We supply hydraulic parts to builders of farm tractors and small loaders. One tractor builder needs a hand-worked control valve that lets the driver run two double-acting cylinders from one pump.

1. Volume: 3,000 valves a year, always for two cylinders.
2. Supply: the pump gives a fixed 45 L/min whenever the engine runs. Cylinders and hoses are rated at 250 bar. The return line can stand at up to 25 bar.
3. Control: each cylinder has its own handle, and slow movements must be easy. A released handle returns by itself and its cylinder stays put. A raised load must not drop as its handle starts to move.
4. With both handles at rest, lose no more than 6 bar at full flow.
5. Overload protection must be adjustable to open anywhere from 60 to 160 bar. Pump pressure must never pass 250 bar.
6. The tank may sit 2 m below the valve, which must stay full of oil when the engine stops.
7. Handles are the tractor builder's: M8 stud, 180 mm long beyond it, fitted upright or pointing outward. Normal effort is at most 40 N at the end; a 100 N push must do no damage.
8. Hoses have G 3/8 stud ends to ISO 1179. Cylinder hoses come from below, pump and return lines from opposite sides.
9. The valve hangs under a flat plate on two M8 bolts from below, 70 mm apart along the handles' swing and 96 mm across it. The plate ends 12 mm past the hole nearest the handles, which rise beyond that edge.
10. Room seen from above, without handles and hoses: 240 mm between the line ends, 210 mm along the swing. Mass: 5 kg at most.
11. It works outdoors in rain and mud, with mineral oil at -20 to +80 °C.
12. Factory cost: 80 euros at most.
13. We are a machining shop for hydraulic parts and buy in castings. Our series grinding holds ±5 micrometres, and valves are assembled by hand at a bench.

**Design reasoning**

**What a pump that never stops asks for**

The pump's 45 L/min is 750 cm³/s. Every bar lost at rest turns 75 W into heat, so the resting path must be wide. I aimed at 50 mm² for each passage, which gives 15 m/s; the loss worked out under 4 below asks for more.

A sliding spool suits the three states of each cylinder. At rest its middle lets pump oil through to tank and its lands shut both cylinder ports. Shifted, it closes the middle, feeds one port and drains the other.

**One iron casting for two spools**

A stack of separate sections would need an inlet, two spool sections and an outlet: four castings and three sealed joints. That pays when the number of cylinders varies, and here it is always two. One body is cheaper.

Machining it from a steel block loses on mass. A block of 90 × 128 × 60 mm weighs 5.4 kg before drilling, with spools and levers still to add. Cored galleries also save cross drillings and their plugs.

Aluminium would be lighter, but it expands about 11 µm per metre and kelvin more than the steel spool. From 20 to 80 °C a 16 mm bore would gain about 11 µm on a clearance of 12. Leakage goes with the cube of the gap, so it would rise about sevenfold. The body is ductile iron.

The four work ports face down, 33 × 35 mm apart. Pump and tank ports lie at opposite sides. Three pads on top meet the plate, and the bolts pass up through 9 mm holes.

**Edges that decide when oil flows**

From the middle outward, each 16 mm bore meets the open centre, the pressure feed, the work port and tank. With tank outermost, the spool's O-rings never see pump pressure.

At rest the centre stands 2 mm open round the bore, about 100 mm². The lands cover the work ports by 3 mm, or 1.5 mm at the tips of the notches. Stroke is 5 mm each way. The work ports begin to open through notches at 1.5 mm; from 2 to 4 mm the centre passes oil only through notches. Pressure and speed therefore build up by degrees.

A sand core can shift, and even 1 mm would take half the centre's opening. The timing flanks are therefore cast with 1.5 mm of stock and recessed from the bore.

Spool and bore have 6 µm of radial clearance. Grinding to ±5 µm on both diameters would let the 12 µm diametral clearance range from 2 to 22, so each spool is gauged and matched to its bore.

**Returning to the middle, with a light hand**

One preloaded spring per spool sits between two cupped seats at the end away from the handle. Travel either way squeezes it from 130 to 168 N, and the seats meet after 5 mm as a metal stop. One spring gives a definite middle, which two opposed springs would give only if they were matched.

A knob straight on the spool would take 168 N, four times the limit. Instead a lever rocks on a 6 mm pin, with a ball 19 mm below it in a cross hole of the spool. The swing is asin(5/19) = 15.3° each way. With the handle pointing outward, the less favourable position, the effort is 168 × 19 / 188 = 17 N before friction and flow forces.

Each lever has two M8 sockets at right angles. Only one is used at a time, so they may cross in one 20 mm high head.

**A relief small enough for its spring**

A direct-acting cone closes a 5 mm seat. At the highest setting the spring gives 353 N, and 353 / 19.6 mm² is 180 bar. A 9 mm seat would pass oil more easily but needs 1,145 N. This spring's wire already works at 1.4 × 8 × 353 × 9.2 / (π × 2.3³) = 950 MPa, and 1,145 N would need wire over 3 mm thick, more than the gap between the 12 mm bore and the 6 mm stem. A pilot-operated relief would hold pressure flatter, but adds a second valve and a fine orifice that dirt can block.

The jet leaving a plain cone tends to pull it shut. A lip behind the cone turns the jet outward to counter that, and a piston running in the seat damps the movement. The adjusting screw bottoms on a web in the housing, which limits the setting.

**Two check valves, one poppet**

A load check between pump and feed opens only when pump pressure exceeds load pressure. A second check in the tank line keeps the valve full. Both use the same poppet and spring: 5 N on a 9 mm seat is 0.8 bar, while 2 m of oil pulls with only 0.17 bar.

The tank check could go inside the casting, but that means more coring and a larger body. The plan room allows it to stand outside, screwed to the outlet.

**Making 3,000 a year**

- The body is sand cast round two cores and parted at spool height, with 1.5° of draft. Its bores are ground and its outside painted.
- Spools are turned from case-hardening steel, hardened, ground and nickel plated.
- Spring caps and lever boxes are die-cast aluminium. They carry no oil pressure, and 6,000 of each spread the cost of a die. They need draft and even walls.
- Levers start as square bar, so the head needs no milling. The ball is induction hardened.
- Housings, check plug and cap nut are turned from hexagon bar, which brings its own spanner flats.
- Poppets and relief seat are hardened and ground where they seal or slide.
- Spring seats and guide are turned, and seal washers stamped. Boots are moulded in rubber, and springs are coiled from wire.

Screws, pivot pins, O-rings, copper washers, the bonded seal and port plugs are bought.

**Putting it together**

The load check goes in first, then the matched spools, with O-rings and washers from both ends. Spring packs are held by shoulder screws, and caps and boxes follow. Each lever drops into its spool and its pin slips in; the greased box is closed by a boot, which also keeps the pin in place. The relief is stacked from its nose end, closed by pressing in the seat, and screwed in. The outlet valve follows. The relief is then set at full flow on a test bench.

**Check against the brief**

1. Two cylinders, 3,000 a year: met by the layout and processes above.
2. 250 bar: to be tested. The exposed ring round a work port's thread sees about 25 MPa × 8.3 / 4.7 = 44 MPa. The corner at the port's drilled floor is one weak spot. Left sharp, it would see a local stress estimated near 300 MPa, and pulses of that size leave ductile iron no safe margin against cracking. The drill for the work ports therefore leaves a 2 mm radius. The floor is 4.5 mm thick and bends like a clamped plate, with 0.75 × 25 × (7.6 / 4.5)² = 53 MPa at its edge; the radius raises that about 1.5 times, to some 80. The load check's drilled floor is the other weak spot: it is only 4 mm thick, its corner is still sharp, and a load presses on it from below whenever the check holds. Under the 15 mm wide inlet passage the same sum gives 0.75 × 25 × (7.5 / 4)² = 66 MPa, before the corner raises it. Its drill must leave a 2 mm radius too, for which there is room between thread and floor. First castings must be pressure cycled, and the return side proved at its 25 bar.
3. Control: self-return isn't shown: the spring's 130 N at rest must be set against the measured friction of O-rings and lever. With one handle in use, the load check keeps its load from dropping. Both spools share one feed behind that check, so with both handles moved the heavier load can sink while the lighter one rises: missed there. Each spool needs a feed and load check of its own, at the cost of new cores and a second check. This change, the load check's radius under 2, the change under 4 and the boots' rubber under 11 aren't yet in the model that follows, which can't be released without them. Creep and fine control are to be tested.
4. Loss at rest: missed. I estimate 10 to 12 bar against 6. The narrowest places, such as the way round a spool's land, are only 42 to 48 mm². Larger galleries would cost a larger body. Yet the whole resting path, outlet valve included, needs at least 1.7 times the area: the return check's spring, squeezed 7 mm at full lift instead of 4, still takes 0.8 × 7 / 4 = 1.4 bar, and only the other 10.6 fall with the square, to 3.7. Mass, room and the shared poppet must then be worked out anew.
5. Relief: the range is met on nominal sizes. It opens at 10 to 180 bar above the return line's pressure, so with the full 25 bar in that line the lowest opening is about 35. This takes 5 mm of travel in the spring guide. At 67 N/mm each millimetre is worth 34 bar, and with only 4 mm the lowest opening would be 44 + 25 = 69 bar, a miss. A spring 0.5 mm too short or too long shifts either end by only 17, which still leaves 52 and 163. A rate 5% low as well would leave only 155, a miss, so the spring must be ordered by force: at least 315 N at 21.5 mm and at most 68 N at 26.5. The 250 bar ceiling is to be tested: I estimate about 200 bar at the highest setting and full flow, plus up to 25 in the return line. A spring 0.5 mm too long would make that 242, so its force at 21.5 mm needs an upper limit too.
6. Staying full: the return check holds 0.8 bar against 0.17. Slow seepage past its metal seat and back through the pump is to be tested.
7. Handles: both positions are met, and the spring takes 17 of the 40 N. That leaves 23 × 188 / 19 = 228 N at the spool for friction and flow forces, which are still to be measured. A 100 N push puts about 1.2 kN on the ball. That is 230 MPa in the lever's leg, 60 MPa in the M6 end screw, 42 MPa in the cap screws and, with prying, about 120 MPa in the upper box screw. Class 8.8 screws and tempered 42CrMo4 yield above 600, so these hold. The ball's contact with the spool is to be tested, and so is the handle's own M8 stud, which must take 100 N × 180 mm = 18 Nm. On its 6.5 mm thread core that is 18,000 / 27 = 670 MPa, and class 8.8 yields at 640: the tractor builder must be asked for class 10.9.
8. Hoses: met, G 3/8 throughout, from the sides asked for.
9. Mounting: met, 70 × 96 mm, with the levers 34 mm beyond the nearer hole. Their boots, 18 mm in radius, clear the plate's edge by 34 - 18 - 12 = 4 mm.
10. Room: met in the present model, 212 × 191 mm with port plugs against 240 × 210. Mass: met there too, about 4 kg against 5. Both are open again until the changes under 3 and 4 are drawn.
11. Weather and oil: boots, grease, paint and plating serve it; a mud and wash trial is to be done, and one of return and effort at -20 and +80 °C. The boots' NBR stands oil but cracks in ozone; they need chloroprene, which isn't in the model yet.
12. Cost: not costed; castings, machining and bought parts must be priced against the 80 euros before release. The single casting, shared poppet, bar-turned cartridges and bought small parts serve it.
13. Shop: met, by matching the spools and by hand assembly.

design.py (build123d, millimetres) builds the pieces and their assembly, and ends with product, the parts list, where each made piece names the folder of its shop programs. Its other words: bodies: what moves as one, the first standing still; joins: how the copies of a body hold; joints: a tree, each at 0 in the pose drawn; flexible: thin and springy; stops: copies that meet at the end of a range; loops: pins that close a linkage; followers: pushed along until they touch; springs: their two ends; order: each copy with the way it comes from, and how far; show: about six seconds of the product at work; along: threaded on before the wire is fixed; bends: pressed aside as the other moves; part_of: the larger machine; yearly: how many are made in a year; spec: the ratings, loads, sizes and flows of such a product. Part 1 of 2:

FILE: design.py
"""Two-spool open-centre monoblock valve: 45 L/min, 250 bar, G 3/8 ports. 

Oil enters at the far side, crosses the middle of both spools and leaves through the long outlet valve. A shifted spool
shuts that way; oil then passes the load check into the bridge and on to one work port, and the other drains to tank."""
from functools import cache
from math import asin, cos, degrees, radians, sin, tan

from build123d import *


# Threads: major diameter, pitch, tap drill
M5, M6, M8, M18, M20 = (5, 0.8, 4.2), (6, 1, 5), (8, 1.25, 6.8), (18, 1.5, 16.5), (20, 1.5, 18.5)
G38 = (16.66, 1.337, 15.25)  # G 3/8 to ISO 228-1; ports to ISO 1179-1
POINT = 140  # drill point
STUD_L, WASHER_LAND, RELIEF_W, THREAD_DEPTH = 12, 1, 3, 1  # port studs to ISO 1179 and 9974: a land centres the washer, the groove ends at 3
ROOT_R = 0.5  # in the shoulders of lever and relief poppet
WASHER_T, SEAL_T = 1.5, 2  # copper washers DIN 7603 A; bonded seal

# Spool axes and the screws round them
PITCH, AXIS_Z, BORE, STROKE = 35, 36, 16, 5
SPOOL_Y = (-PITCH / 2, PITCH / 2)
SCREW_Y, SCREW_Z, SCREW_HOLE = 11.5, 14.5, 5.5
CAP_SCREWS = [(SCREW_Y, SCREW_Z), (-SCREW_Y, -SCREW_Z)]
BOX_SCREWS = [(-SCREW_Y, SCREW_Z), (SCREW_Y, -SCREW_Z)]
SCREW_TAP, SCREW_DRILL = 13.5, 15

# Body, parted at the height of the spools; outlines are (x, y, corner radius) at the parting
END_X, SIDE_Y, BLOCK_Z, LUG_Z, SHOULDER_Z, DECK_Z, PAD_Z = 45, 37, 16, 30.5, 50.5, 56, 60
DRAFT, STOCK, BLEND, DECK_EDGE = 1.5, 2, 2, 7
CAST_X, FACED_Y = END_X + STOCK + 0.5, 35
BLOCK = [(-CAST_X, -SIDE_Y, 0), (CAST_X, -SIDE_Y, 0), (CAST_X, 47, 0), (0, 47, 0), (0, 40, 0), (-CAST_X, 40, 0)]
FAR_PAD = [(-43, 34.5, 2.5), (-37, 34.5, 2), (-34, 31, 3), (35.5, 31, 6), (35.5, 56.5, 5), (-43, 56.5, 8)]
NEAR_PAD = [(27, -56, 7.5), (43, -56, 7.5), (43, -36, 2), (27, -36, 2)]
# Rounded rectangles: x from, x to, y from, y to, corner radius
PLATE, SHOULDER, LUG = (-30, 42, -50.5, -20, 5), (-18, 36, -55, -25, 5), (25.5, 44.5, -57.5, -24, 9)
ELBOW, PORT_BLOCK, CHECK_BLOCK = (-43.5, 10, -45, -15, 12), (-35, 35, -32, 32, 10), (-23, 23, 10, 59.5, 9)
MOUNTS, MOUNT_D = [(-35, 48), (35, -48)], 9
MOUNT_SEAT_D, MOUNT_SEAT_Z = 19, 32  # for an M8 washer and a 13 mm socket
FOOT_AT, FOOT_D = (-22, -28.5), 12.5
STUB_AT, STUB_R, STUB_ANGLE = (-31.5, -50), 13.5, 28  # where the gate is cut off
BOSS_R, INLET_R, INLET_Y, OUTLET_Y, RELIEF_X, RELIEF_Y = 14.5, 15.5, 68.5, -58, 60, 50
PORT_X, PORT_BOSS_R, PORT_DRILL, SPOT_D, BASE_Z = 16.5, 13.5, 19.5, 28, 5.5
PORT_TAP = STUD_L + 5  # full thread for the stud, and room for the tap's lead
PORT_FLOOR_R = 2  # round the floor of the work ports, against cracks
PORTS = [(x, y) for y in SPOOL_Y for x in (-PORT_X, PORT_X)]
GLAND_D, GLAND_MOUTH, GLAND_DEPTH = 19.2, 20.2, 3  # for a 16 x 2 O-ring
CHECK_Y, CHECK_FACE_Z, CHECK_SEAT_Z, CHECK_SEAT_D, CHECK_TAP = 44, 7, 24.5, 9, 14.5
NOSE_D, NOSE_MOUTH, NOSE_DEPTH, CAVITY_DEPTH, RELIEF_TAP = 12, 13.5, 56.5, 45.5, 25  # the relief's cavity
RING_LEAD = 30  # half angle of the cones that lead O-rings into their bores
INLET = Plane((0, INLET_Y, AXIS_Z), x_dir=(1, 0, 0), z_dir=(0, 1, 0))
OUTLET = Plane((0, OUTLET_Y, AXIS_Z), x_dir=(0, 0, 1), z_dir=(0, -1, 0))
RELIEF = Plane((RELIEF_X, RELIEF_Y, AXIS_Z), x_dir=(0, 1, 0), z_dir=(1, 0, 0))
CHECK = Plane((0, CHECK_Y, CHECK_FACE_Z), x_dir=(0, 1, 0), z_dir=(0, 0, -1))
STUB = Plane((*STUB_AT, AXIS_Z), x_dir=(0, 0, 1), z_dir=(-sin(radians(STUB_ANGLE)), -cos(radians(STUB_ANGLE)), 0))

# Cored galleries, from and to along the spool on each side of the middle
CENTRE, BRIDGE, WORK, TANK = (3, 7.5), (13, 17.5), (22.5, 29.5), (34.5, 39)
# The flanks that time the spool are cast with stock and recessed from the bore
EDGE_STOCK, EDGE_D, EDGE_W = 1.5, 20, 3
CENTRE_EDGE, FEED_EDGE, TANK_EDGE = CENTRE[0] - EDGE_STOCK, BRIDGE[1] + EDGE_STOCK, TANK[0] - EDGE_STOCK
EDGE_CUTS = [CENTRE_EDGE, BRIDGE[0] - EDGE_STOCK, FEED_EDGE - EDGE_W, TANK_EDGE]  # where each recess starts
RING_R, BAND, LEG_W, LEG_Z, CORE_D, CORE_EDGE, PRINT = 12, 7.5, 13, 12.5, 12, 1.5, 15
INLET_ROOM, OUTLET_ROOM = (34.5, 55), (-46, -33.5)
ARM_W, ARM_Z = 7, {-1: (30, 42), 1: (35, 44.5)}  # both tank galleries turn to the outlet, one above the bolt's seat
CHANNEL_Y, CHANNEL_Z, CHANNEL_R, RISER_Y = (30, 44), (17.5, 23), 10.5, 38  # from the load check to the bridge
CHAMBER_X, CHAMBER_D = 21.5, 21  # tank chamber round the relief

# Spool
SPOOL_PLAY, NICKEL = 0.012, 0.008  # plated spools are gauged and matched to their bores at assembly
SPOOL_D = BORE - SPOOL_PLAY - 2 * NICKEL  # as ground
WAIST_D, WAIST_R, SPOOL_NOSE, LEAD_IN = 10, 1, 77.5, (1.5, 0.6)
LAP, BYPASS = 3, 2  # in neutral: cover of the work ports, opening of the centre
WORK_RECESS, CENTRE_RECESS = (FEED_EDGE + LAP, TANK_EDGE - LAP), CENTRE_EDGE + BYPASS
RECESSES = [(-WORK_RECESS[1], -WORK_RECESS[0]), (-CENTRE_RECESS, CENTRE_RECESS), WORK_RECESS]
GROOVES, GROOVE_W, GROOVE_DEPTH = [side * x for side in (-1, 1) for x in (9, 12, 15, 35)], 0.7, 0.3  # pressure balancing
# Metering notches (diameter, reach into the land): the work ports open from 1.5 of stroke, the centre is throttled from 2 to 4
WORK_NOTCH, CENTRE_NOTCH, NOTCH_FLOOR = (5, 1.5), (3, 2), 6
NOTCHED_EDGES = [(CENTRE_RECESS, 1, *CENTRE_NOTCH), (WORK_RECESS[0], -1, *WORK_NOTCH), (WORK_RECESS[1], 1, *WORK_NOTCH)]
NOTCHES = [(side * (x + way * (reach - d / 2)), d) for x, way, d, reach in NOTCHED_EDGES for side in (-1, 1)]
SOCKET_D, SOCKET_MOUTH, CENTRE_HOLE, TAIL_TAP, TAIL_DRILL = 9, 12, 3, 14, 16

# Spring pack
RETAINER_D, RETAINER_HOLE, RETAINER_T, RECESS_D = 27.7, 16.4, 2, 28
SEAT_L, SEAT_T, SEAT_FLOOR, SEAT_FLANGE, SEAT_D, SEAT_BORE, SEAT_HOLE = 12, 1.5, 2.5, 24, 18.6, 16.25, 8.3
PACK_X, PACK_L = -END_X - RETAINER_T, 2 * SEAT_L + STROKE
SPOOL_TAIL = PACK_X - SEAT_L + SEAT_FLOOR
SHOULDER_L, END_THREAD = STROKE + 2 * SEAT_FLOOR, 11  # end screw ISO 7379 8 x 10
# Springs: wire, outer diameter, active coils, free length, fitted length
CENTRING_SPRING = (2.4, 24, 4.5, 43.5, PACK_L - 2 * SEAT_T)  # 130 N at rest, 168 N at full stroke
RELIEF_SPRING = (2.3, 11.5, 5.5, 26.8, 23)  # 253 N on the 5 mm seat: it opens at 130 bar, and takes about 150 at 45 L/min
CHECK_SPRING = (0.8, 10, 4, 14.5, 10.5)  # 5 N on the 9 mm seat: 0.8 bar

# Spring cap and lever box: x from the body's end face, y and z from the spool
SKIN_DRAFT, CORE_DRAFT, PIN_DRAFT, FACE_STOCK, PIN_CORE = 1, 1.6, 2, 0.5, 5
CAP_L, CAP_R, EAR_R, EAR_ANGLE, CROWN_R, CROWN_H = 34, 16, 5.5, 27, 13.5, 2
FLUTE_L, FLUTE_R, FLUTE_Y = 20, 1.5, 16.5
CAP_BORE, CAP_WELL = 26.8, (18, 2)
BOX_L, BOX_W, BOX_H, BOX_R, BOX_EAR_R, BOX_SEAT, BOX_NOTCH = 44, 34, 38.5, 11, 4.5, 39.5, 6.5
PANEL_W, PANEL_H, PANEL_DEPTH = 28, 10, 0.4  # sunk in the box's end
ROOM_W, ROOM_H, BOX_WALL = 25.5, 30.5, 3.5
LEVER_X, PIVOT_Z = 69, 59
PARTING = LEVER_X - END_X
RIM_R, RIM_Z, BEAD_R, BEAD_Z = 16.7, 19.9, 14.5, 22
COLLAR_R, COLLAR_Z, COLLAR_BORE, CHEEK_GAP, CHEEK_W, PIN_D, PIN_L = 15.5, 28, 24, 14.4, 10, 6, 28
POCKET_Z = 19  # beside the cheeks the well ends above the box's screw
PIN_RUN = PIN_D + 0.03  # reamed in box and lever; the pin slips in and the boot keeps it there

# Lever, heights above its pivot
HEAD, HEAD_Z, HEAD_CORNER, SIDE_SOCKET_Z, HANDLE_MOUTH = 16, (18.5, 38.5), (2, 3.5), 28.5, 10
HANDLE_TAP, HANDLE_DRILL = 14, 16.5
ARM, BALL_D, LEG_D, HUB_D, HUB_Z, NECK_D, NECK_Z = 19, 8.85, 6, 14, 5, 12, 10
SWING = degrees(asin(STROKE / ARM))

# Boot: corners of its folds (radius, height above the spool), outside going up and inside coming down
BOOT_R, BOOT_TOP = 17.3, 41.3
BOOT_GRIP = 0.35  # moulded this much tighter than collar and lever
BOOT_OUTSIDE = [(BOOT_R, 27.3), (16, 28.6), (17.9, 30), (14.6, 31.8), (16.8, 33.2), (13, 36.2), (9.7, 37.4), (9.7, BOOT_TOP)]
BOOT_INSIDE = [(8.5, 36.4), (12.4, 35), (14.6, 33.3), (12.6, 31.6), (15.8, 29.9), (14.4, 28.6)]

# Main relief, lengths outward from the face of its boss
HEX, HOUSING_HEX, HOUSING_TOP, TOP_D = 22, 12.5, 15, 13
HOUSING_END, HOUSING_THREAD, TUBE_D, MOUTH_D, SPRING_BORE, BORE_END = -36, -19.5, 16, 13, 12, 1
WEB_TOP, WEB_HOLE, ADJUSTER_TAP = 2.5, 3.7, 10.5  # the adjusting screw bottoms on this web at the highest setting
RELIEF_SEAT, ORIFICE, PRESS, PLAY = -44, 5, 0.04, 0.1
# The cavity's floor backs a flange on the seat; the gap lets the copper washer seal first
BACKSTOP_D, BACKSTOP_T, BACKSTOP_GAP, SEAT_WAIST_D = 15.5, 1.2, 0.5, 12.5
# Seat and poppet, lengths from the seat's edge. The poppet's piston runs in the seat; oil passes it only along a flat, which damps it
SEAT_NOSE, SEAT_END, COLLAR_D, COLLAR_T, OUTLETS = 7.5, 12.5, 14.5, 1.5, (2.5, 4)
DAMPER_BORE, DAMPER_PLAY, DAMPER_FLAT, DAMPER = 9, 0.05, 0.35, (3.5, 11.5)
CONE_ANGLE, CONE_TIP, STALK_D, STEM_D, STEM_L, FLANGE_D, FLANGE = 45, 2, 5.5, 6, 10, 11, (13, 14.5)
LIP_ANGLE, LIP_ROOT_D, LIP_D, LIP_R = 80, 6.5, 7.5, 1  # a lip turns the jet outward, which takes back most of its closing force
RELIEF_LIFT = 2.5  # until the stem meets the guide: 1 at the highest setting, so the spring never goes solid
GUIDE_AT, PILOT_L = RELIEF_SEAT + FLANGE[1] + RELIEF_SPRING[4], RELIEF_SPRING[4] - STEM_L - RELIEF_LIFT
GUIDE_L, PUSHER_D, PUSHER_END = 4, 3.5, 10.5
RING_GROOVE_D, RING_GROOVE_W, NOSE_RING, BACK_UP_T = 9.6, 2, -5, 1  # for 9.5 x 1.5 O-rings
NUT_H, CAP_NUT_L, CAP_NUT_HEX, CAP_NUT_LEAD = 6.8, 25.5, 12, 1.5
ADJUSTER_L, DOG_D, DOG_L, CAP_NUT_TAP, CAP_NUT_DRILL = 30, 5.5, 4, 18, 21
ADJUSTER_AT = GUIDE_AT + PUSHER_END
# The spring guide's travel: in until the relief opens at 180 bar (about 200 at 45 L/min), out until it opens at 10
SETTING = (WEB_TOP - ADJUSTER_AT, BORE_END - GUIDE_AT - GUIDE_L)

# Load check and outlet valve; their poppet's lengths run from the seat's edge
POPPET_L, POPPET_BORE, POPPET_TIP, POPPET_NECK, POPPET_LAND, CHECK_LIFT = 17, 13, 6, 10.5, 7.5, 3
POPPET_HOLES, POPPET_WAY, POPPET_FLOOR, POPPET_POCKET = (4.8, 4), 8, 2.5, 10.5
POPPET_STEP = POPPET_L + CHECK_LIFT - CHECK_SPRING[4]
PLUG_HEAD, PLUG_THREAD = 5, STUD_L
CHECK_SEAT = CHECK_FACE_Z - CHECK_SEAT_Z
PLUG_FLOOR = CHECK_SEAT + POPPET_L + CHECK_LIFT - WASHER_T
BIG_HEX = 25
NIPPLE_HEX, BARREL_L, BARREL_TURN = 6.5, 54.5, 14
NIPPLE_THREAD, BARREL_WAY = STUD_L, 8.5
BARREL_SEAT = NIPPLE_THREAD - WASHER_T
BARREL_STOP = BARREL_SEAT + POPPET_L + CHECK_LIFT
BARREL_AT = SEAL_T + NIPPLE_HEX + WASHER_T
OUTLET_SEAT = BARREL_AT + BARREL_SEAT
DUST_THREAD, DUST_D, DUST_FLANGE, DUST_HEX, DUST_TOP, DUST_WALL, DUST_SLOT = 9, 23.5, 3, 14, 10.5, 1.3, 2.4

UP = (Align.CENTER, Align.CENTER, Align.MIN)
DOWN = (Align.CENTER, Align.CENTER, Align.MAX)


def section(corners):
    """Half section of a round piece about Z, from (radius, height) corners."""
    return Face(Wire.make_polygon([(r, 0, z) for r, z in corners]))


def spun(corners):
    return Solid.revolve(section(corners), 360, Axis.Z)


def rim(part, d, z):
    """The round edge of diameter d at the height z."""
    return part.edges().filter_by(GeomType.CIRCLE).sort_by_distance((d / 2, 0, z))[0]


def point(d):
    """Height of a drill's cone."""
    return d / 2 / tan(radians(POINT / 2))


def lead(widening):
    """Length over which an O-ring's lead-in widens by so much in diameter."""
    return widening / 2 / tan(radians(RING_LEAD))


def tapped(thread, tap, drill, flat=False):
    """A blind tapped hole, down from the origin."""
    r, core = thread[0] / 2, thread[2] / 2
    return spun([(0, 0), (r, 0), (r, -tap), (core, -tap), (core, -drill), (0, -drill - (0 if flat else point(2 * core)))])


def stud(thread, shoulder, tip):
    """Corners of a male thread from its shoulder to its tip: land, relief groove, thread, chamfer."""
    r, root, way = thread[0] / 2, thread[0] / 2 - THREAD_DEPTH, 1 if tip > shoulder else -1
    land, start = shoulder + way * WASHER_LAND, shoulder + way * RELIEF_W
    return [(r, shoulder), (r, land), (root, land), (root, start), (r, start), (r, tip - way * THREAD_DEPTH), (root, tip)]


def bevel(flats, z, way):
    """The 30 degree chamfer on a hexagon's corners at the face z, running out along way."""
    return [(flats / 2 - 0.3, z), (flats / 2 + 2.3, z + way * 2.6 * tan(radians(30)))]


def hexagon(flats, z0, z1):
    """A length of hexagon bar, chamfered at both ends."""
    with BuildPart() as bar:
        with BuildSketch(Plane.XY.offset(z0)):
            RegularPolygon(flats / 2, 6, major_radius=False)
        extrude(amount=z1 - z0)
        revolve(section([(0, z0), *bevel(flats, z0, 1), *bevel(flats, z1, -1)[::-1], (0, z1)]), mode=Mode.INTERSECT)
    return bar.part


def tapered(face, way, angle):
    """A face drawn along the vector way, its walls leaning in by the draft angle."""
    plane, prism = Plane(face.center(), z_dir=way), Solid.extrude(face, way)
    return prism.draft([f for f in prism.faces() if abs(f.normal_at().dot(plane.z_dir)) < 0.01], plane, angle)


def outline(corners, plane=Plane.XY):
    """A flat face from (x, y, radius) corners."""
    with BuildSketch(plane) as plan:
        Polygon(*[c[:2] for c in corners], align=None)
        for x, y, radius in corners:
            if radius:
                fillet(plan.vertices().sort_by_distance((x, y, 0))[0], radius)
    return plan.sketch.face()


def oblong(x0, x1, y0, y1, radius):
    return [(x0, y0, radius), (x1, y0, radius), (x1, y1, radius), (x0, y1, radius)]


def lump(corners, low, high, edge=0):
    """A part of the body: its outline at the parting, drafted down to low and up to high, its edges rounded."""
    plan = outline(corners, Plane.XY.offset(AXIS_Z))
    with BuildPart() as part:
        add([tapered(plan, Vector(0, 0, z - AXIS_Z), DRAFT) for z in (low, high) if z != AXIS_Z])
        if edge:
            fillet([e for e in part.edges().filter_by(Plane.XY) if abs(e.center().Z - AXIS_Z) > 1], edge)
    return part.part


def boss(face, radius, length, flare=0):
    """A round boss that lies in the parting, with stock on its face; it widens by flare toward the body."""
    with BuildPart() as part:
        revolve(section([(0, STOCK + 0.4), (radius, STOCK), (radius, -1), (radius + flare, -length / 2), (radius + flare, -length), (0, -length)]))
        fillet(part.edges().filter_by(GeomType.CIRCLE).group_by(Axis.Z)[0], 3)
    return face * part.part


@cache
def body_casting():
    """The outside of the casting, with stock on the faces that are machined."""
    top = PAD_Z + STOCK
    with BuildPart() as near:  # outlet end
        add(lump(oblong(*PLATE), LUG_Z, DECK_Z, 1.5))
        add(lump(oblong(*SHOULDER), LUG_Z - 0.5, SHOULDER_Z, 3.5))
        fillet([e for e in near.edges(Select.NEW) if e.center().Z > AXIS_Z + 4], 1.5)
        add(boss(OUTLET, BOSS_R, 22, flare=3))
        add(boss(STUB, STUB_R, 20, flare=1.5))
        add(lump(oblong(*ELBOW), ARM_Z[-1][0] - 4.5, ARM_Z[-1][1] + 4.5, 5))
    with BuildPart() as lug:
        add(lump(oblong(*LUG), LUG_Z + 1, DECK_Z - 2.5, 3))
        add(lump(NEAR_PAD, AXIS_Z, top))
        fillet(lug.edges(Select.NEW), 1.5)
    with BuildPart() as casting:
        add(lump(BLOCK, BLOCK_Z, DECK_Z))
        long_edges = lambda level: casting.edges().filter_by(Axis.X).group_by(Axis.Z)[level].sort_by(Axis.Y)
        fillet(long_edges(-1)[0], DECK_EDGE)
        fillet(long_edges(0)[0], 3)
        chamfer(long_edges(-1)[-1], 5)
        add(lump(FAR_PAD, LUG_Z, top))
        fillet([e for e in casting.edges(Select.NEW) if e.center().Z > DECK_Z - 0.1], BLEND + 0.5)
        add(boss(INLET, INLET_R, 24))
        add(boss(RELIEF, BOSS_R, RELIEF_X))
        add([near.part, lug.part, *(lump(oblong(*plan), BASE_Z, AXIS_Z, 1.5) for plan in (PORT_BLOCK, CHECK_BLOCK))])
        with Locations((*FOOT_AT, DECK_Z - 1)):
            Cone(FOOT_D / 2 + 0.3, FOOT_D / 2, top - DECK_Z + 1, align=UP)
        fillet(casting.edges(Select.NEW), BLEND)
        with Locations(*[(x, y, -STOCK) for x, y in PORTS]):
            Cone(PORT_BOSS_R - 0.5, PORT_BOSS_R, BLOCK_Z + STOCK + 1, align=UP)
    return casting.part


def gallery(side, span, y, rings=(), z=(AXIS_Z - BAND, AXIS_Z + BAND)):
    """A flat passage across the spools, on one side of the middle, with a ring round each bore that it serves."""
    with BuildPart() as part:
        with BuildSketch(Plane.YZ.offset(side * span[0])):
            add(outline(oblong(*y, *z, 2)))
            for centre in rings:
                with Locations((centre, AXIS_Z)):
                    Circle(RING_R)
        extrude(amount=side * (span[1] - span[0]))
        fillet(part.edges().filter_by(Plane.YZ), CORE_EDGE)
    return part.part

@cache
def main_core():
    """The sand that forms the bores and galleries, with its prints."""
    near, far = SPOOL_Y
    with BuildPart() as core:
        add(gallery(1, CENTRE, (far, INLET_ROOM[0] + 4), [far]))  # inlet to the far spool
        add(gallery(-1, CENTRE, (near, far), SPOOL_Y))  # far spool to near spool
        add(gallery(1, CENTRE, (OUTLET_ROOM[1] - 4, near), [near]))  # near spool to the outlet
        add([gallery(1, (-CENTRE[1], CENTRE[1]), room) for room in (INLET_ROOM, OUTLET_ROOM)])
        for side in (-1, 1):
            add(gallery(side, BRIDGE, (near, RISER_Y), SPOOL_Y))
            add([gallery(side, WORK, (y - LEG_W / 2, y + LEG_W / 2), [y], (LEG_Z, AXIS_Z)) for y in SPOOL_Y])
            add(gallery(side, TANK, (near, RELIEF_Y if side > 0 else far), SPOOL_Y))
            inner, outer, (low, high) = OUTLET_ROOM[1], OUTLET_ROOM[1] - ARM_W, ARM_Z[side]
            turn = [(0, outer, 0), (TANK[1], outer, 10), (TANK[1], near - 4, 0), (TANK[0], near - 4, 0), (TANK[0], inner, 4.5), (0, inner, 0)]
            with BuildPart():
                extrude(outline([(side * x, y, r) for x, y, r in turn], Plane.XY.offset(low)), high - low, dir=(0, 0, 1))
                fillet(edges().filter_by(Plane.XY), CORE_EDGE)
        with Locations(*[(0, y, AXIS_Z) for y in SPOOL_Y]):
            Cylinder(CORE_D / 2, 2 * (END_X + PRINT), rotation=(0, 90, 0))
        with Locations((CHAMBER_X, RELIEF_Y, AXIS_Z)):
            Cylinder(CHAMBER_D / 2, TANK[1] - CHAMBER_X, rotation=(0, 90, 0), align=UP)
        for mouth, depth in ((INLET, PORT_DRILL), (OUTLET, PORT_DRILL), (RELIEF, RELIEF_X - TANK[0])):
            with Locations(mouth.offset(PRINT)):
                Cylinder(CORE_D / 2, PRINT + depth, align=DOWN)
    return core.part


@cache
def bridge_core():
    """The sand that joins both legs of the bridge under the inlet, with its print in the load check's hole."""
    with BuildPart() as core:
        with BuildSketch(Plane.XY.offset(CHANNEL_Z[0])):
            add(outline(oblong(-BRIDGE[1], BRIDGE[1], *CHANNEL_Y, 2)))
            with Locations((0, CHECK_Y)):
                Circle(CHANNEL_R)
        extrude(amount=CHANNEL_Z[1] - CHANNEL_Z[0])
        add([gallery(side, BRIDGE, (CHANNEL_Y[0] - 2, RISER_Y), z=(CHANNEL_Z[1] - 3, AXIS_Z)) for side in (-1, 1)])
        with Locations(CHECK.offset(PRINT)):
            Cone(CORE_D / 2, CORE_D / 2 - 0.7, PRINT + CHANNEL_Z[0] - CHECK_FACE_Z, align=DOWN)
        add(main_core(), mode=Mode.SUBTRACT)
    return core.part


def work_port():
    """A work port's tapped hole, with a rounded corner at its floor."""
    r, core = G38[0] / 2, G38[2] / 2
    corners = [(0, -PORT_DRILL, 0), (core, -PORT_DRILL, PORT_FLOOR_R), (core, -PORT_TAP, 0), (r, -PORT_TAP, 0), (r, 0, 0), (0, 0, 0)]
    return Solid.revolve(outline(corners, Plane.XZ), 360, Axis.Z)


@cache
def make_body():
    port = work_port()
    with BuildPart() as body:
        add(body_casting())
        add([main_core(), bridge_core()], mode=Mode.SUBTRACT)
        # Machined faces
        for face in (Plane.XY.offset(PAD_Z), Plane.XY.reverse(), Plane.YZ.offset(-END_X).reverse(), RELIEF, OUTLET, STUB):
            split(bisect_by=face, keep=Keep.BOTTOM)
        with Locations((END_X, FACED_Y, 0)):
            Box(PRINT + STOCK, FACED_Y - OUTLET_Y, PAD_Z, align=(Align.MIN, Align.MAX, Align.MIN), mode=Mode.SUBTRACT)
        with Locations(INLET, CHECK):
            Cylinder(SPOT_D / 2, 2 * STOCK, align=UP, mode=Mode.SUBTRACT)
        # Bolt holes
        with Locations(*[(x, y, MOUNT_SEAT_Z) for x, y in MOUNTS]):
            Cylinder(MOUNT_D / 2, PAD_Z, align=UP, mode=Mode.SUBTRACT)
            Cylinder(MOUNT_SEAT_D / 2, MOUNT_SEAT_Z, align=DOWN, mode=Mode.SUBTRACT)
        # Spool bores with their control edges and O-ring glands, and the screw holes for boxes and caps
        for side, screws in ((1, BOX_SCREWS), (-1, CAP_SCREWS)):
            with Locations(*[Location((side * END_X, y, AXIS_Z), (0, side * 90, 0)) for y in SPOOL_Y]):
                CounterBoreHole(BORE / 2, GLAND_D / 2, GLAND_DEPTH, END_X)
                Cone(0, GLAND_MOUTH / 2, lead(GLAND_MOUTH), align=DOWN, mode=Mode.SUBTRACT)
                with Locations(*[(0, 0, x - END_X) for x in EDGE_CUTS]):
                    Cylinder(EDGE_D / 2, EDGE_W, align=UP, mode=Mode.SUBTRACT)
            with Locations(*[Location((side * END_X, y + a, AXIS_Z + b), (0, side * 90, 0)) for y in SPOOL_Y for a, b in screws]):
                add(tapped(M5, SCREW_TAP, SCREW_DRILL), mode=Mode.SUBTRACT)
        # Ports
        with Locations(INLET, OUTLET):
            add(tapped(G38, PORT_TAP, PORT_DRILL, flat=True), mode=Mode.SUBTRACT)
        with Locations(*[Location((x, y, 0), (180, 0, 0)) for x, y in PORTS]):
            add(port, mode=Mode.SUBTRACT)
        # Cavities of the relief and the load check
        with Locations(RELIEF):
            add(tapped(M18, RELIEF_TAP, CAVITY_DEPTH, flat=True), mode=Mode.SUBTRACT)
            with Locations((0, 0, -CAVITY_DEPTH)):
                Cone(0, NOSE_MOUTH / 2, lead(NOSE_MOUTH), align=DOWN, mode=Mode.SUBTRACT)
            Cylinder(NOSE_D / 2, NOSE_DEPTH, align=DOWN, mode=Mode.SUBTRACT)
        with Locations(CHECK):
            add(tapped(M20, CHECK_TAP, CHECK_SEAT_Z - CHECK_FACE_Z, flat=True), mode=Mode.SUBTRACT)
            Cylinder(CHECK_SEAT_D / 2, AXIS_Z - CHECK_FACE_Z, align=DOWN, mode=Mode.SUBTRACT)
    return body.part


def make_spool():
    with BuildPart() as spool:
        r, (length, step) = SPOOL_D / 2, LEAD_IN
        with Locations(Rot(0, 90, 0)):
            add(spun([(0, SPOOL_TAIL), (r - step, SPOOL_TAIL), (r, SPOOL_TAIL + length), (r, SPOOL_NOSE - length), (r - step, SPOOL_NOSE),
                      (CENTRE_HOLE / 2, SPOOL_NOSE), (0, SPOOL_NOSE - CENTRE_HOLE / 2)]))
        with BuildSketch():
            add([outline(oblong(start, end, WAIST_D / 2, BORE, WAIST_R)) for start, end in RECESSES])
            with Locations(*[(x, r) for x in GROOVES]):
                Rectangle(GROOVE_W, 2 * GROOVE_DEPTH)
        revolve(axis=Axis.X, mode=Mode.SUBTRACT)
        with Locations(Rot(0, 0, 0), Rot(180, 0, 0)):
            for x, d in NOTCHES:
                with Locations((x, 0, NOTCH_FLOOR)):
                    Cylinder(d / 2, BORE, align=UP, mode=Mode.SUBTRACT)
            with Locations((LEVER_X, 0, BORE / 2)):
                CounterSinkHole(SOCKET_D / 2, SOCKET_MOUTH / 2, BORE, counter_sink_angle=90)
        with Locations(Location((SPOOL_TAIL, 0, 0), (0, -90, 0))):
            add(tapped(M6, TAIL_TAP, TAIL_DRILL), mode=Mode.SUBTRACT)
    return spool.part


def ring(outer, inner, height):
    with BuildPart() as part:
        Cylinder(outer / 2, height, align=UP)
        Hole(inner / 2)
    return part.part


def make_seal_washer():
    return ring(RETAINER_D, RETAINER_HOLE, RETAINER_T)


def make_spring(wire, outer, coils, free, fitted):
    return ring(outer, outer - 2 * wire, fitted)


def make_spring_seat():
    with BuildPart() as seat:
        Cylinder(SEAT_FLANGE / 2, SEAT_T, align=UP)
        Cylinder(SEAT_D / 2, SEAT_L, align=UP)
        Cylinder(SEAT_BORE / 2, SEAT_L - SEAT_FLOOR, align=UP, mode=Mode.SUBTRACT)
        Hole(SEAT_HOLE / 2)
    return seat.part


def core_pins(screws, mouth, waist, end):
    """Tapered pins that lead the screw holes; they meet at the waist."""
    slope, r = tan(radians(PIN_DRAFT)), PIN_CORE / 2
    pin = lambda x: spun([(0, x), (r, x), (r - slope * abs(x - waist), waist), (0, waist)])
    return [[Pos(0, y, z) * Rot(0, 90, 0) * pin(x) for y, z in screws] for x in (mouth, end)]


def face_and_drill(screws):
    """What cap and box both get after casting: the washer's recess and the screw holes."""
    with BuildPart() as cuts:
        Cylinder(RECESS_D / 2, 2 * RETAINER_T, rotation=(0, 90, 0))
        with Locations(*[(0, y, z) for y, z in screws]):
            Cylinder(SCREW_HOLE / 2, 2 * BOX_L, rotation=(0, 90, 0))
    return cuts.part


@cache
def cap_outside():
    lean, side = radians(EAR_ANGLE), SCREW_Y + EAR_R
    flank = Vector(SCREW_Y - EAR_R * sin(lean), SCREW_Z + EAR_R * cos(lean))
    with BuildSketch() as ear:
        Polygon((0, 0), (side - 3, 2), (side, 5), (side, SCREW_Z), (SCREW_Y, SCREW_Z), flank, flank - Vector(cos(lean), sin(lean)) * 14, align=None)
        with Locations((SCREW_Y, SCREW_Z)):
            Circle(EAR_R)
    with BuildSketch(Plane.YZ.offset(FACE_STOCK)) as plan:
        Circle(CAP_R)
        with PolarLocations(0, 2):
            add(ear.sketch)
        fillet([v for v in plan.vertices() if abs(v.Y) < SCREW_Z + 2 and abs(abs(v.Y) - SCREW_Z) > 0.1], 1.5)
    with BuildPart() as cap:
        add(tapered(plan.sketch.face(), Vector(-CAP_L - FACE_STOCK, 0, 0), SKIN_DRAFT))
        fillet(cap.edges().group_by(Axis.X)[0], 0.6)
        with Locations(Rot(0, -90, 0)):
            add(spun([(0, CAP_L), (CROWN_R + 0.3, CAP_L), (CROWN_R, CAP_L + CROWN_H), (0, CAP_L + CROWN_H)]))
        fillet(cap.edges().group_by(Axis.X)[0], 0.8)
        with Locations((FLUTE_L - CAP_L, -FLUTE_Y, 0)):
            Sphere(FLUTE_R, mode=Mode.SUBTRACT)
            Cone(FLUTE_R, FLUTE_R + 0.4, FLUTE_L, rotation=(0, -90, 0), align=UP, mode=Mode.SUBTRACT)
    return cap.part


def cap_room():
    depth, (well, more), r = RETAINER_T + PACK_L, CAP_WELL, CAP_BORE / 2
    floor = r - (depth + FACE_STOCK) * tan(radians(CORE_DRAFT))
    corners = [(0, -FACE_STOCK, 0), (r, -FACE_STOCK, 0), (floor, depth, 0), (well / 2, depth, 0), (well / 2 - 1, depth + more, 1), (0, depth + more, 0)]
    return Rot(0, -90, 0) * Solid.revolve(outline(corners, Plane.XZ), 360, Axis.Z)


CAP_PINS = (CAP_SCREWS, FACE_STOCK, -CAP_L / 2, -CAP_L)


def make_spring_cap():
    with BuildPart() as cap:
        add(cap_outside())
        add(cap_room(), mode=Mode.SUBTRACT)
        split(bisect_by=Plane.YZ, keep=Keep.BOTTOM)
        add(face_and_drill(CAP_SCREWS), mode=Mode.SUBTRACT)
    return cap.part


@cache
def box_outside():
    y, z = BOX_W / 2, BOX_H / 2
    plan = outline([(-y, -z, BOX_R), (y, -z, BOX_EAR_R), (y, z, BOX_R), (-y, z, BOX_EAR_R)], Plane.YZ.offset(PARTING))
    notch = outline(oblong(-BOX_W, BOX_NOTCH - SCREW_Y, SCREW_Z - BOX_NOTCH, BOX_H, 5), Plane.YZ.offset(BOX_L + 1))
    panel = outline(oblong(-PANEL_W / 2, PANEL_W / 2, -PANEL_H / 2, PANEL_H / 2, 1), Plane.YZ.offset(BOX_L))
    collar = [(0, z - 4), (RIM_R - 4, z - 4), (RIM_R, RIM_Z - 2), (RIM_R, RIM_Z - 0.3), (BEAD_R, RIM_Z), (BEAD_R, BEAD_Z), (COLLAR_R, BEAD_Z + 0.5),
              (COLLAR_R, COLLAR_Z - 1.2), (COLLAR_R - 1.2, COLLAR_Z), (0, COLLAR_Z)]
    with BuildPart() as box:
        add([tapered(plan, Vector(x - PARTING, 0, 0), SKIN_DRAFT) for x in (-FACE_STOCK, BOX_L)])
        fillet(box.edges().group_by(Axis.X)[-1], 1)
        with Locations(Rot(0, 0, 0), Rot(180, 0, 0)):
            add(tapered(notch, Vector(BOX_SEAT - BOX_L - 1, 0, 0), 5), mode=Mode.SUBTRACT)
        add(tapered(panel, Vector(-PANEL_DEPTH, 0, 0), 15), mode=Mode.SUBTRACT)
        with Locations((PARTING, 0, 0)):
            add(spun(collar))
    return box.part


@cache
def box_room():
    depth, y, z = BOX_L - BOX_WALL + FACE_STOCK, ROOM_W / 2, ROOM_H / 2
    mouth = outline([(-y, -z, BOX_R - BOX_WALL), (y, -z, 2), (y, z, BOX_R - BOX_WALL), (-y, z, 2)], Plane.YZ.offset(-FACE_STOCK))
    with BuildPart() as room:
        add(tapered(mouth, Vector(depth, 0, 0), CORE_DRAFT))
        with Locations(*[(-FACE_STOCK, a, b) for a, b in BOX_SCREWS]):
            Cone(EAR_R, EAR_R + 2, depth, rotation=(0, 90, 0), align=UP, mode=Mode.SUBTRACT)
        fillet(room.edges().group_by(Axis.X)[-1], 1)
    return room.part


@cache
def box_well():
    """The opening in the collar: a slot for the lever, and pockets beside the two cheeks that carry the pin."""
    with BuildPart() as well:
        for cheek, floor in ((CHEEK_W, POCKET_Z), (2 * COLLAR_BORE, BORE / 2)):
            with BuildSketch(Plane.XY.offset(COLLAR_Z), mode=Mode.PRIVATE) as plan:
                Circle(COLLAR_BORE / 2)
                with Locations(*[(0, side * (CHEEK_GAP + COLLAR_BORE + 0.6) / 2) for side in (-1, 1)]):
                    RectangleRounded(cheek, COLLAR_BORE, 1.5, mode=Mode.SUBTRACT)
            add(tapered(plan.sketch.face(), Vector(0, 0, floor - COLLAR_Z), CORE_DRAFT))
    return Pos(PARTING, 0, 0) * well.part


BOX_PINS = (BOX_SCREWS, -FACE_STOCK, PARTING, BOX_SEAT)


def make_lever_box():
    with BuildPart() as box:
        add(box_outside())
        add([box_room(), box_well()], mode=Mode.SUBTRACT)
        split(bisect_by=Plane.YZ, keep=Keep.TOP)
        add(face_and_drill(BOX_SCREWS), mode=Mode.SUBTRACT)
        with Locations((PARTING, 0, PIVOT_Z - AXIS_Z)):
            Cylinder(PIN_RUN / 2, BOX_W, rotation=(90, 0, 0), mode=Mode.SUBTRACT)
    return box.part


LEG_Z0 = -ARM + (BALL_D**2 - LEG_D**2) ** 0.5 / 2  # where the leg leaves the ball
HEAD_R = HEAD / 2 - 0.3
LEVER_SHANK = [(LEG_D / 2, LEG_Z0), (LEG_D / 2, LEG_Z0 + 1), (HUB_D / 2 - 1, -HUB_Z - 1), (HUB_D / 2, -HUB_Z), (HUB_D / 2, HUB_Z),
               (NECK_D / 2, NECK_Z), (NECK_D / 2, HEAD_Z[0]), (HEAD_R, HEAD_Z[0]), (HEAD_R + 4, HEAD_Z[0] + HEAD_CORNER[0])]
LEVER_CROWN = [(HEAD_R + 4, HEAD_Z[1] - HEAD_CORNER[1]), (HEAD_R, HEAD_Z[1])]


def make_lever():
    with BuildPart() as lever:
        revolve(section([(0, LEG_Z0), *LEVER_SHANK, *LEVER_CROWN, (0, HEAD_Z[1])]))
        fillet(rim(lever, NECK_D, HEAD_Z[0]), ROOT_R)
        Box(HEAD, HEAD, 2 * HEAD_Z[1], mode=Mode.INTERSECT)
        with Locations((0, 0, -ARM)):
            Sphere(BALL_D / 2)
        with Locations((0, 0, HEAD_Z[1])):
            add(tapped(M8, HANDLE_TAP, HANDLE_DRILL), mode=Mode.SUBTRACT)
        with Locations((0, 0, HEAD_Z[1]), Location((HEAD / 2, 0, SIDE_SOCKET_Z), (0, 90, 0))):
            Cone(0, HANDLE_MOUTH / 2, HANDLE_MOUTH / 2, align=DOWN, mode=Mode.SUBTRACT)
        with Locations((0, 0, SIDE_SOCKET_Z)):
            Cylinder(M8[0] / 2, HEAD, rotation=(0, 90, 0), mode=Mode.SUBTRACT)
        Cylinder(PIN_RUN / 2, HEAD, rotation=(90, 0, 0), mode=Mode.SUBTRACT)
    return lever.part


def boot_faces():
    """The boot's outside and inside, each as (radius, height, rounding) corners."""
    neck, seat, bead = NECK_D / 2 - BOOT_GRIP, COLLAR_R - BOOT_GRIP, BEAD_R - BOOT_GRIP
    outside = [(BOOT_R, RIM_Z, 0), *[(r, z, 0.8) for r, z in BOOT_OUTSIDE], (neck, BOOT_TOP, 0)]
    inside = [(neck, 37.5, 0.5), *[(r, z, 0.6) for r, z in BOOT_INSIDE], (seat, COLLAR_Z - 0.7, 0), (seat, BEAD_Z + 0.5, 0), (bead, BEAD_Z, 0), (bead, RIM_Z, 0)]
    return outside, inside


def make_boot():
    outside, inside = boot_faces()
    with BuildPart() as boot:
        revolve(outline(outside + inside, Plane.XZ))
    return boot.part


HOUSING_TUBE = [*stud(M18, WASHER_T, HOUSING_THREAD), (TUBE_D / 2, HOUSING_END)]


def make_relief_housing():
    with BuildPart() as housing:
        add(hexagon(HEX, WASHER_T, HOUSING_HEX))
        revolve(section([(0, WASHER_T), *HOUSING_TUBE, (0, HOUSING_END)]))
        revolve(section([(0, HOUSING_HEX), bevel(HEX, HOUSING_HEX, -1)[0], (TOP_D / 2, HOUSING_TOP), (0, HOUSING_TOP)]))
        with Locations((0, 0, HOUSING_END)):
            Cylinder(SPRING_BORE / 2, BORE_END - HOUSING_END, align=UP, mode=Mode.SUBTRACT)
            Cone(MOUTH_D / 2, 0, lead(MOUTH_D), align=UP, mode=Mode.SUBTRACT)
        with Locations((0, 0, HOUSING_TOP)):
            add(tapped(M8, ADJUSTER_TAP, HOUSING_TOP - WEB_TOP, flat=True), mode=Mode.SUBTRACT)
        Hole(WEB_HOLE / 2)
    return housing.part


NOSE_R, SPIGOT_R, SPIGOT_AT = (NOSE_D - PLAY) / 2, (SPRING_BORE + PRESS) / 2, HOUSING_END - RELIEF_SEAT
BACKSTOP_AT = BACKSTOP_GAP - CAVITY_DEPTH - RELIEF_SEAT
SEAT_WAIST = (BACKSTOP_AT + BACKSTOP_T, SPIGOT_AT - COLLAR_T)
SEAT_NOSE_SIDE = [(NOSE_R - 0.5, -SEAT_NOSE), (NOSE_R, 0.8 - SEAT_NOSE), (NOSE_R, BACKSTOP_AT), (BACKSTOP_D / 2, BACKSTOP_AT)]
SEAT_MIDDLE = [(BACKSTOP_D / 2, SEAT_WAIST[0]), *[(SEAT_WAIST_D / 2, z) for z in SEAT_WAIST], (COLLAR_D / 2, SEAT_WAIST[1])]

SEAT_SPIGOT_SIDE = [(SPIGOT_R - 0.2, SEAT_END), (SPIGOT_R, SEAT_END - 0.4), (SPIGOT_R, SPIGOT_AT), (COLLAR_D / 2, SPIGOT_AT)]
NOSE_GROOVE = (NOSE_RING - RING_GROOVE_W / 2, NOSE_RING + RING_GROOVE_W / 2 + BACK_UP_T)

GUIDE_GROOVE = ((GUIDE_L - RING_GROOVE_W) / 2, (GUIDE_L + RING_GROOVE_W) / 2)


def ring_groove(start, end):
    return Pos(0, 0, start) * ring(TUBE_D, RING_GROOVE_D, end - start)


def make_relief_seat():
    with BuildPart() as seat:
        revolve(section([(0, -SEAT_NOSE), *SEAT_NOSE_SIDE, *SEAT_MIDDLE, *SEAT_SPIGOT_SIDE[::-1], (0, SEAT_END)]))
        add(ring_groove(*NOSE_GROOVE), mode=Mode.SUBTRACT)
        with Locations((0, 0, SEAT_END)):
            CounterBoreHole(ORIFICE / 2, DAMPER_BORE / 2, SEAT_END)
        with Locations(*[Location((0, 0, OUTLETS[0]), turn) for turn in ((0, 90, 0), (90, 0, 0))]):
            Hole(OUTLETS[1] / 2)
    return seat.part


RELIEF_CONE = [(d / 2, (d - ORIFICE) / 2 / tan(radians(CONE_ANGLE))) for d in (CONE_TIP, LIP_ROOT_D)]
LIP_EDGE = (LIP_D / 2, RELIEF_CONE[1][1] + (LIP_D - LIP_ROOT_D) / 2 / tan(radians(LIP_ANGLE)))
STALK_R = (LIP_D - STALK_D) / 2  # of the half-round groove between lip and piston
DAMPER_R, STEM_END = (DAMPER_BORE - DAMPER_PLAY) / 2, FLANGE[1] + STEM_L
UNDERCUT_R = DAMPER_R - 0.5
POPPET_FRONT = [*RELIEF_CONE, LIP_EDGE, (LIP_D / 2, DAMPER[0]), *[(DAMPER_R, z) for z in DAMPER], (UNDERCUT_R, FLANGE[0] - ROOT_R), (UNDERCUT_R, FLANGE[0]), (FLANGE_D / 2, FLANGE[0])]
POPPET_BACK = [(STEM_D / 2 - 1, STEM_END), (STEM_D / 2, STEM_END - 1), (STEM_D / 2, FLANGE[1]), (FLANGE_D / 2, FLANGE[1])]


def make_relief_poppet():
    with BuildPart() as poppet:
        with BuildSketch(Plane.XZ):
            Polygon((0, RELIEF_CONE[0][1]), *POPPET_FRONT, *POPPET_BACK[::-1], (0, STEM_END), align=None)
            with Locations((LIP_D / 2, DAMPER[0] - STALK_R)):
                Circle(STALK_R, mode=Mode.SUBTRACT)
        revolve()
        fillet(rim(poppet, LIP_ROOT_D, RELIEF_CONE[1][1]), LIP_R)
        fillet(rim(poppet, STEM_D, FLANGE[1]), ROOT_R)
        with Locations((DAMPER_R - DAMPER_FLAT, 0, 0)):
            Box(DAMPER_BORE, DAMPER_BORE, FLANGE[0] - ROOT_R, align=(Align.MIN, Align.CENTER, Align.MIN), mode=Mode.SUBTRACT)
    return poppet.part


GUIDE_R = (SPRING_BORE - PLAY) / 2
GUIDE_FRONT = [(STEM_D / 2 - 1, -PILOT_L), (STEM_D / 2, 1 - PILOT_L), (STEM_D / 2, 0), (GUIDE_R, 0)]
GUIDE_BACK = [(PUSHER_D / 2 - 0.3, PUSHER_END), (PUSHER_D / 2, PUSHER_END - 0.3), (PUSHER_D / 2, GUIDE_L), (GUIDE_R - 0.3, GUIDE_L), (GUIDE_R, GUIDE_L - 0.3)]


def make_spring_guide():
    with BuildPart() as guide:
        revolve(section([(0, -PILOT_L), *GUIDE_FRONT, *GUIDE_BACK[::-1], (0, PUSHER_END)]))
        add(ring_groove(*GUIDE_GROOVE), mode=Mode.SUBTRACT)
    return guide.part


CAP_NUT_R = CAP_NUT_HEX / 2 - 0.3


def make_cap_nut():
    with BuildPart() as nut:
        add(hexagon(CAP_NUT_HEX, CAP_NUT_LEAD, CAP_NUT_L))
        Cylinder(CAP_NUT_R, CAP_NUT_LEAD, align=UP)
        with Locations(Rot(180, 0, 0)):
            add(tapped(M8, CAP_NUT_TAP, CAP_NUT_DRILL), mode=Mode.SUBTRACT)
    return nut.part


CHECK_CONE = [(d / 2, (d - CHECK_SEAT_D) / 2) for d in (POPPET_TIP, POPPET_NECK)]
POPPET_R = (POPPET_BORE - PLAY) / 2
CHECK_OUTLINE = [*CHECK_CONE, (POPPET_NECK / 2, POPPET_LAND), (POPPET_R, POPPET_LAND + 1), (POPPET_R, POPPET_L)]


def make_check_poppet():
    with BuildPart() as poppet:
        revolve(section([(0, CHECK_CONE[0][1]), *CHECK_OUTLINE, (0, POPPET_L)]))
        with Locations((0, 0, POPPET_L)):
            CounterBoreHole(POPPET_WAY / 2, POPPET_POCKET / 2, POPPET_L - POPPET_STEP, POPPET_L - POPPET_FLOOR)
        with Locations(*[Location((0, 0, POPPET_HOLES[0]), turn) for turn in ((0, 90, 0), (90, 0, 0))]):
            Hole(POPPET_HOLES[1] / 2)
    return poppet.part


PLUG_STUD = stud(M20, 0, -PLUG_THREAD)


def make_check_plug():
    with BuildPart() as plug:
        add(hexagon(BIG_HEX, 0, PLUG_HEAD))
        revolve(section([(0, 0), *PLUG_STUD, (0, -PLUG_THREAD)]))
        with Locations((0, 0, PLUG_FLOOR)):
            Cylinder(POPPET_BORE / 2, PLUG_FLOOR + PLUG_THREAD, align=DOWN, mode=Mode.SUBTRACT)
    return plug.part


NIPPLE_IN, NIPPLE_OUT = stud(G38, 0, -NIPPLE_THREAD), stud(G38, NIPPLE_HEX, NIPPLE_HEX + NIPPLE_THREAD)


def make_outlet_seat():
    with BuildPart() as nipple:
        add(hexagon(BIG_HEX, 0, NIPPLE_HEX))
        revolve(section([(0, -NIPPLE_THREAD), *NIPPLE_IN[::-1], *NIPPLE_OUT, (0, NIPPLE_HEX + NIPPLE_THREAD)]))
        Hole(CHECK_SEAT_D / 2)
    return nipple.part


def make_outlet_housing():
    with BuildPart() as barrel:
        add(hexagon(BIG_HEX, 0, BARREL_L))
        with Locations(Rot(180, 0, 0), Pos(0, 0, BARREL_L)):
            add(tapped(G38, PORT_TAP, PORT_DRILL, flat=True), mode=Mode.SUBTRACT)
        Cylinder(POPPET_BORE / 2, BARREL_STOP, align=UP, mode=Mode.SUBTRACT)
        Hole(BARREL_WAY / 2)
    return barrel.part


# Bought parts
def socket_screw(d, length, head, height, key, shoulder=None):
    """ISO 4762; with a shoulder (diameter, length), ISO 7379."""
    with BuildPart() as screw:
        Cylinder(head / 2, height, align=UP)
        chamfer(screw.edges().group_by(Axis.Z)[-1], 0.4)
        Cylinder(d / 2, length, align=DOWN)
        if shoulder:
            Cylinder(shoulder[0] / 2, shoulder[1], align=DOWN)
        with BuildSketch(Plane.XY.offset(height)):
            RegularPolygon(key / 2, 6, major_radius=False)
        extrude(amount=-0.55 * height, mode=Mode.SUBTRACT)
    return screw.part


def set_screw():
    """ISO 4028, with a dog point."""
    with BuildPart() as screw:
        Cylinder(M8[0] / 2, ADJUSTER_L - DOG_L, align=DOWN)
        chamfer(screw.edges().group_by(Axis.Z)[0], 0.6)
        Cylinder(DOG_D / 2, ADJUSTER_L, align=DOWN)
        with BuildSketch():
            RegularPolygon(2, 6, major_radius=False)
        extrude(amount=-5, mode=Mode.SUBTRACT)
    return screw.part


def lock_nut():
    with BuildPart() as nut:
        add(hexagon(13, 0, NUT_H))
        Hole(M8[0] / 2)
    return nut.part


def dowel():
    with BuildPart() as pin:
        Cylinder(PIN_D / 2, PIN_L, align=UP)
        chamfer(pin.edges().filter_by(GeomType.CIRCLE), 0.6)
    return pin.part


def o_ring(bore, cord):
    return Torus((bore + cord) / 2, cord / 2)


def back_up_ring():
    """Cut through at a slant, to go over the nose."""
    with BuildPart() as part:
        add(ring(NOSE_D, RING_GROOVE_D, BACK_UP_T))
        with Locations((NOSE_D / 2, 0, BACK_UP_T / 2)):
            Box(NOSE_D / 2, 0.2, NOSE_D / 2, rotation=(45, 0, 0), mode=Mode.SUBTRACT)
    return part.part


def dust_plug():
    """Threaded protection plug with a hollow, slotted hexagon head; it is taken out when the hoses are fitted."""
    with BuildPart() as plug:
        Cylinder(DUST_D / 2, DUST_FLANGE, align=UP)
        fillet(plug.edges().group_by(Axis.Z)[-1], 0.8)
        with Locations((0, 0, DUST_FLANGE)):
            Hole(DUST_D / 2 - 2, 1)
        add(Pos(0, 0, -DUST_THREAD) * ring(G38[0], G38[0] - 5, DUST_THREAD))
        with BuildSketch(Plane.XY.offset(DUST_TOP)):
            RegularPolygon(DUST_HEX / 2, 6, major_radius=False, rotation=30)
            RegularPolygon(DUST_HEX / 2 - DUST_WALL, 6, major_radius=False, rotation=30, mode=Mode.SUBTRACT)
            Rectangle(DUST_D, DUST_SLOT, mode=Mode.SUBTRACT)
        extrude(amount=DUST_FLANGE - 1 - DUST_TOP)
    return plug.part


def along_x(x, y, z=AXIS_Z, way=1):
    """The place of a round piece whose Z runs along the spools."""
    return Location((x, y, z), (0, way * 90, 0))


relief, outlet, check = (lambda z, face=face: face.offset(z).location for face in (RELIEF, OUTLET, CHECK))

if __name__ == "__main__":
    spool, washer, seat, cap, box = make_spool(), make_seal_washer(), make_spring_seat(), make_spring_cap(), make_lever_box()
    lever, boot, poppet, pin, plug = make_lever(), make_boot(), make_check_poppet(), dowel(), dust_plug()
    centring_spring, check_spring = make_spring(*CENTRING_SPRING), make_spring(*CHECK_SPRING)
    spool_ring, small_ring = o_ring(16, 2), o_ring(9.5, 1.5)
    cap_screw, box_screw = socket_screw(5, 45, 8.5, 5, 4), socket_screw(5, 50, 8.5, 5, 4)
    end_screw = socket_screw(6, SHOULDER_L + END_THREAD, 13, 5.5, 4, shoulder=(8, SHOULDER_L))
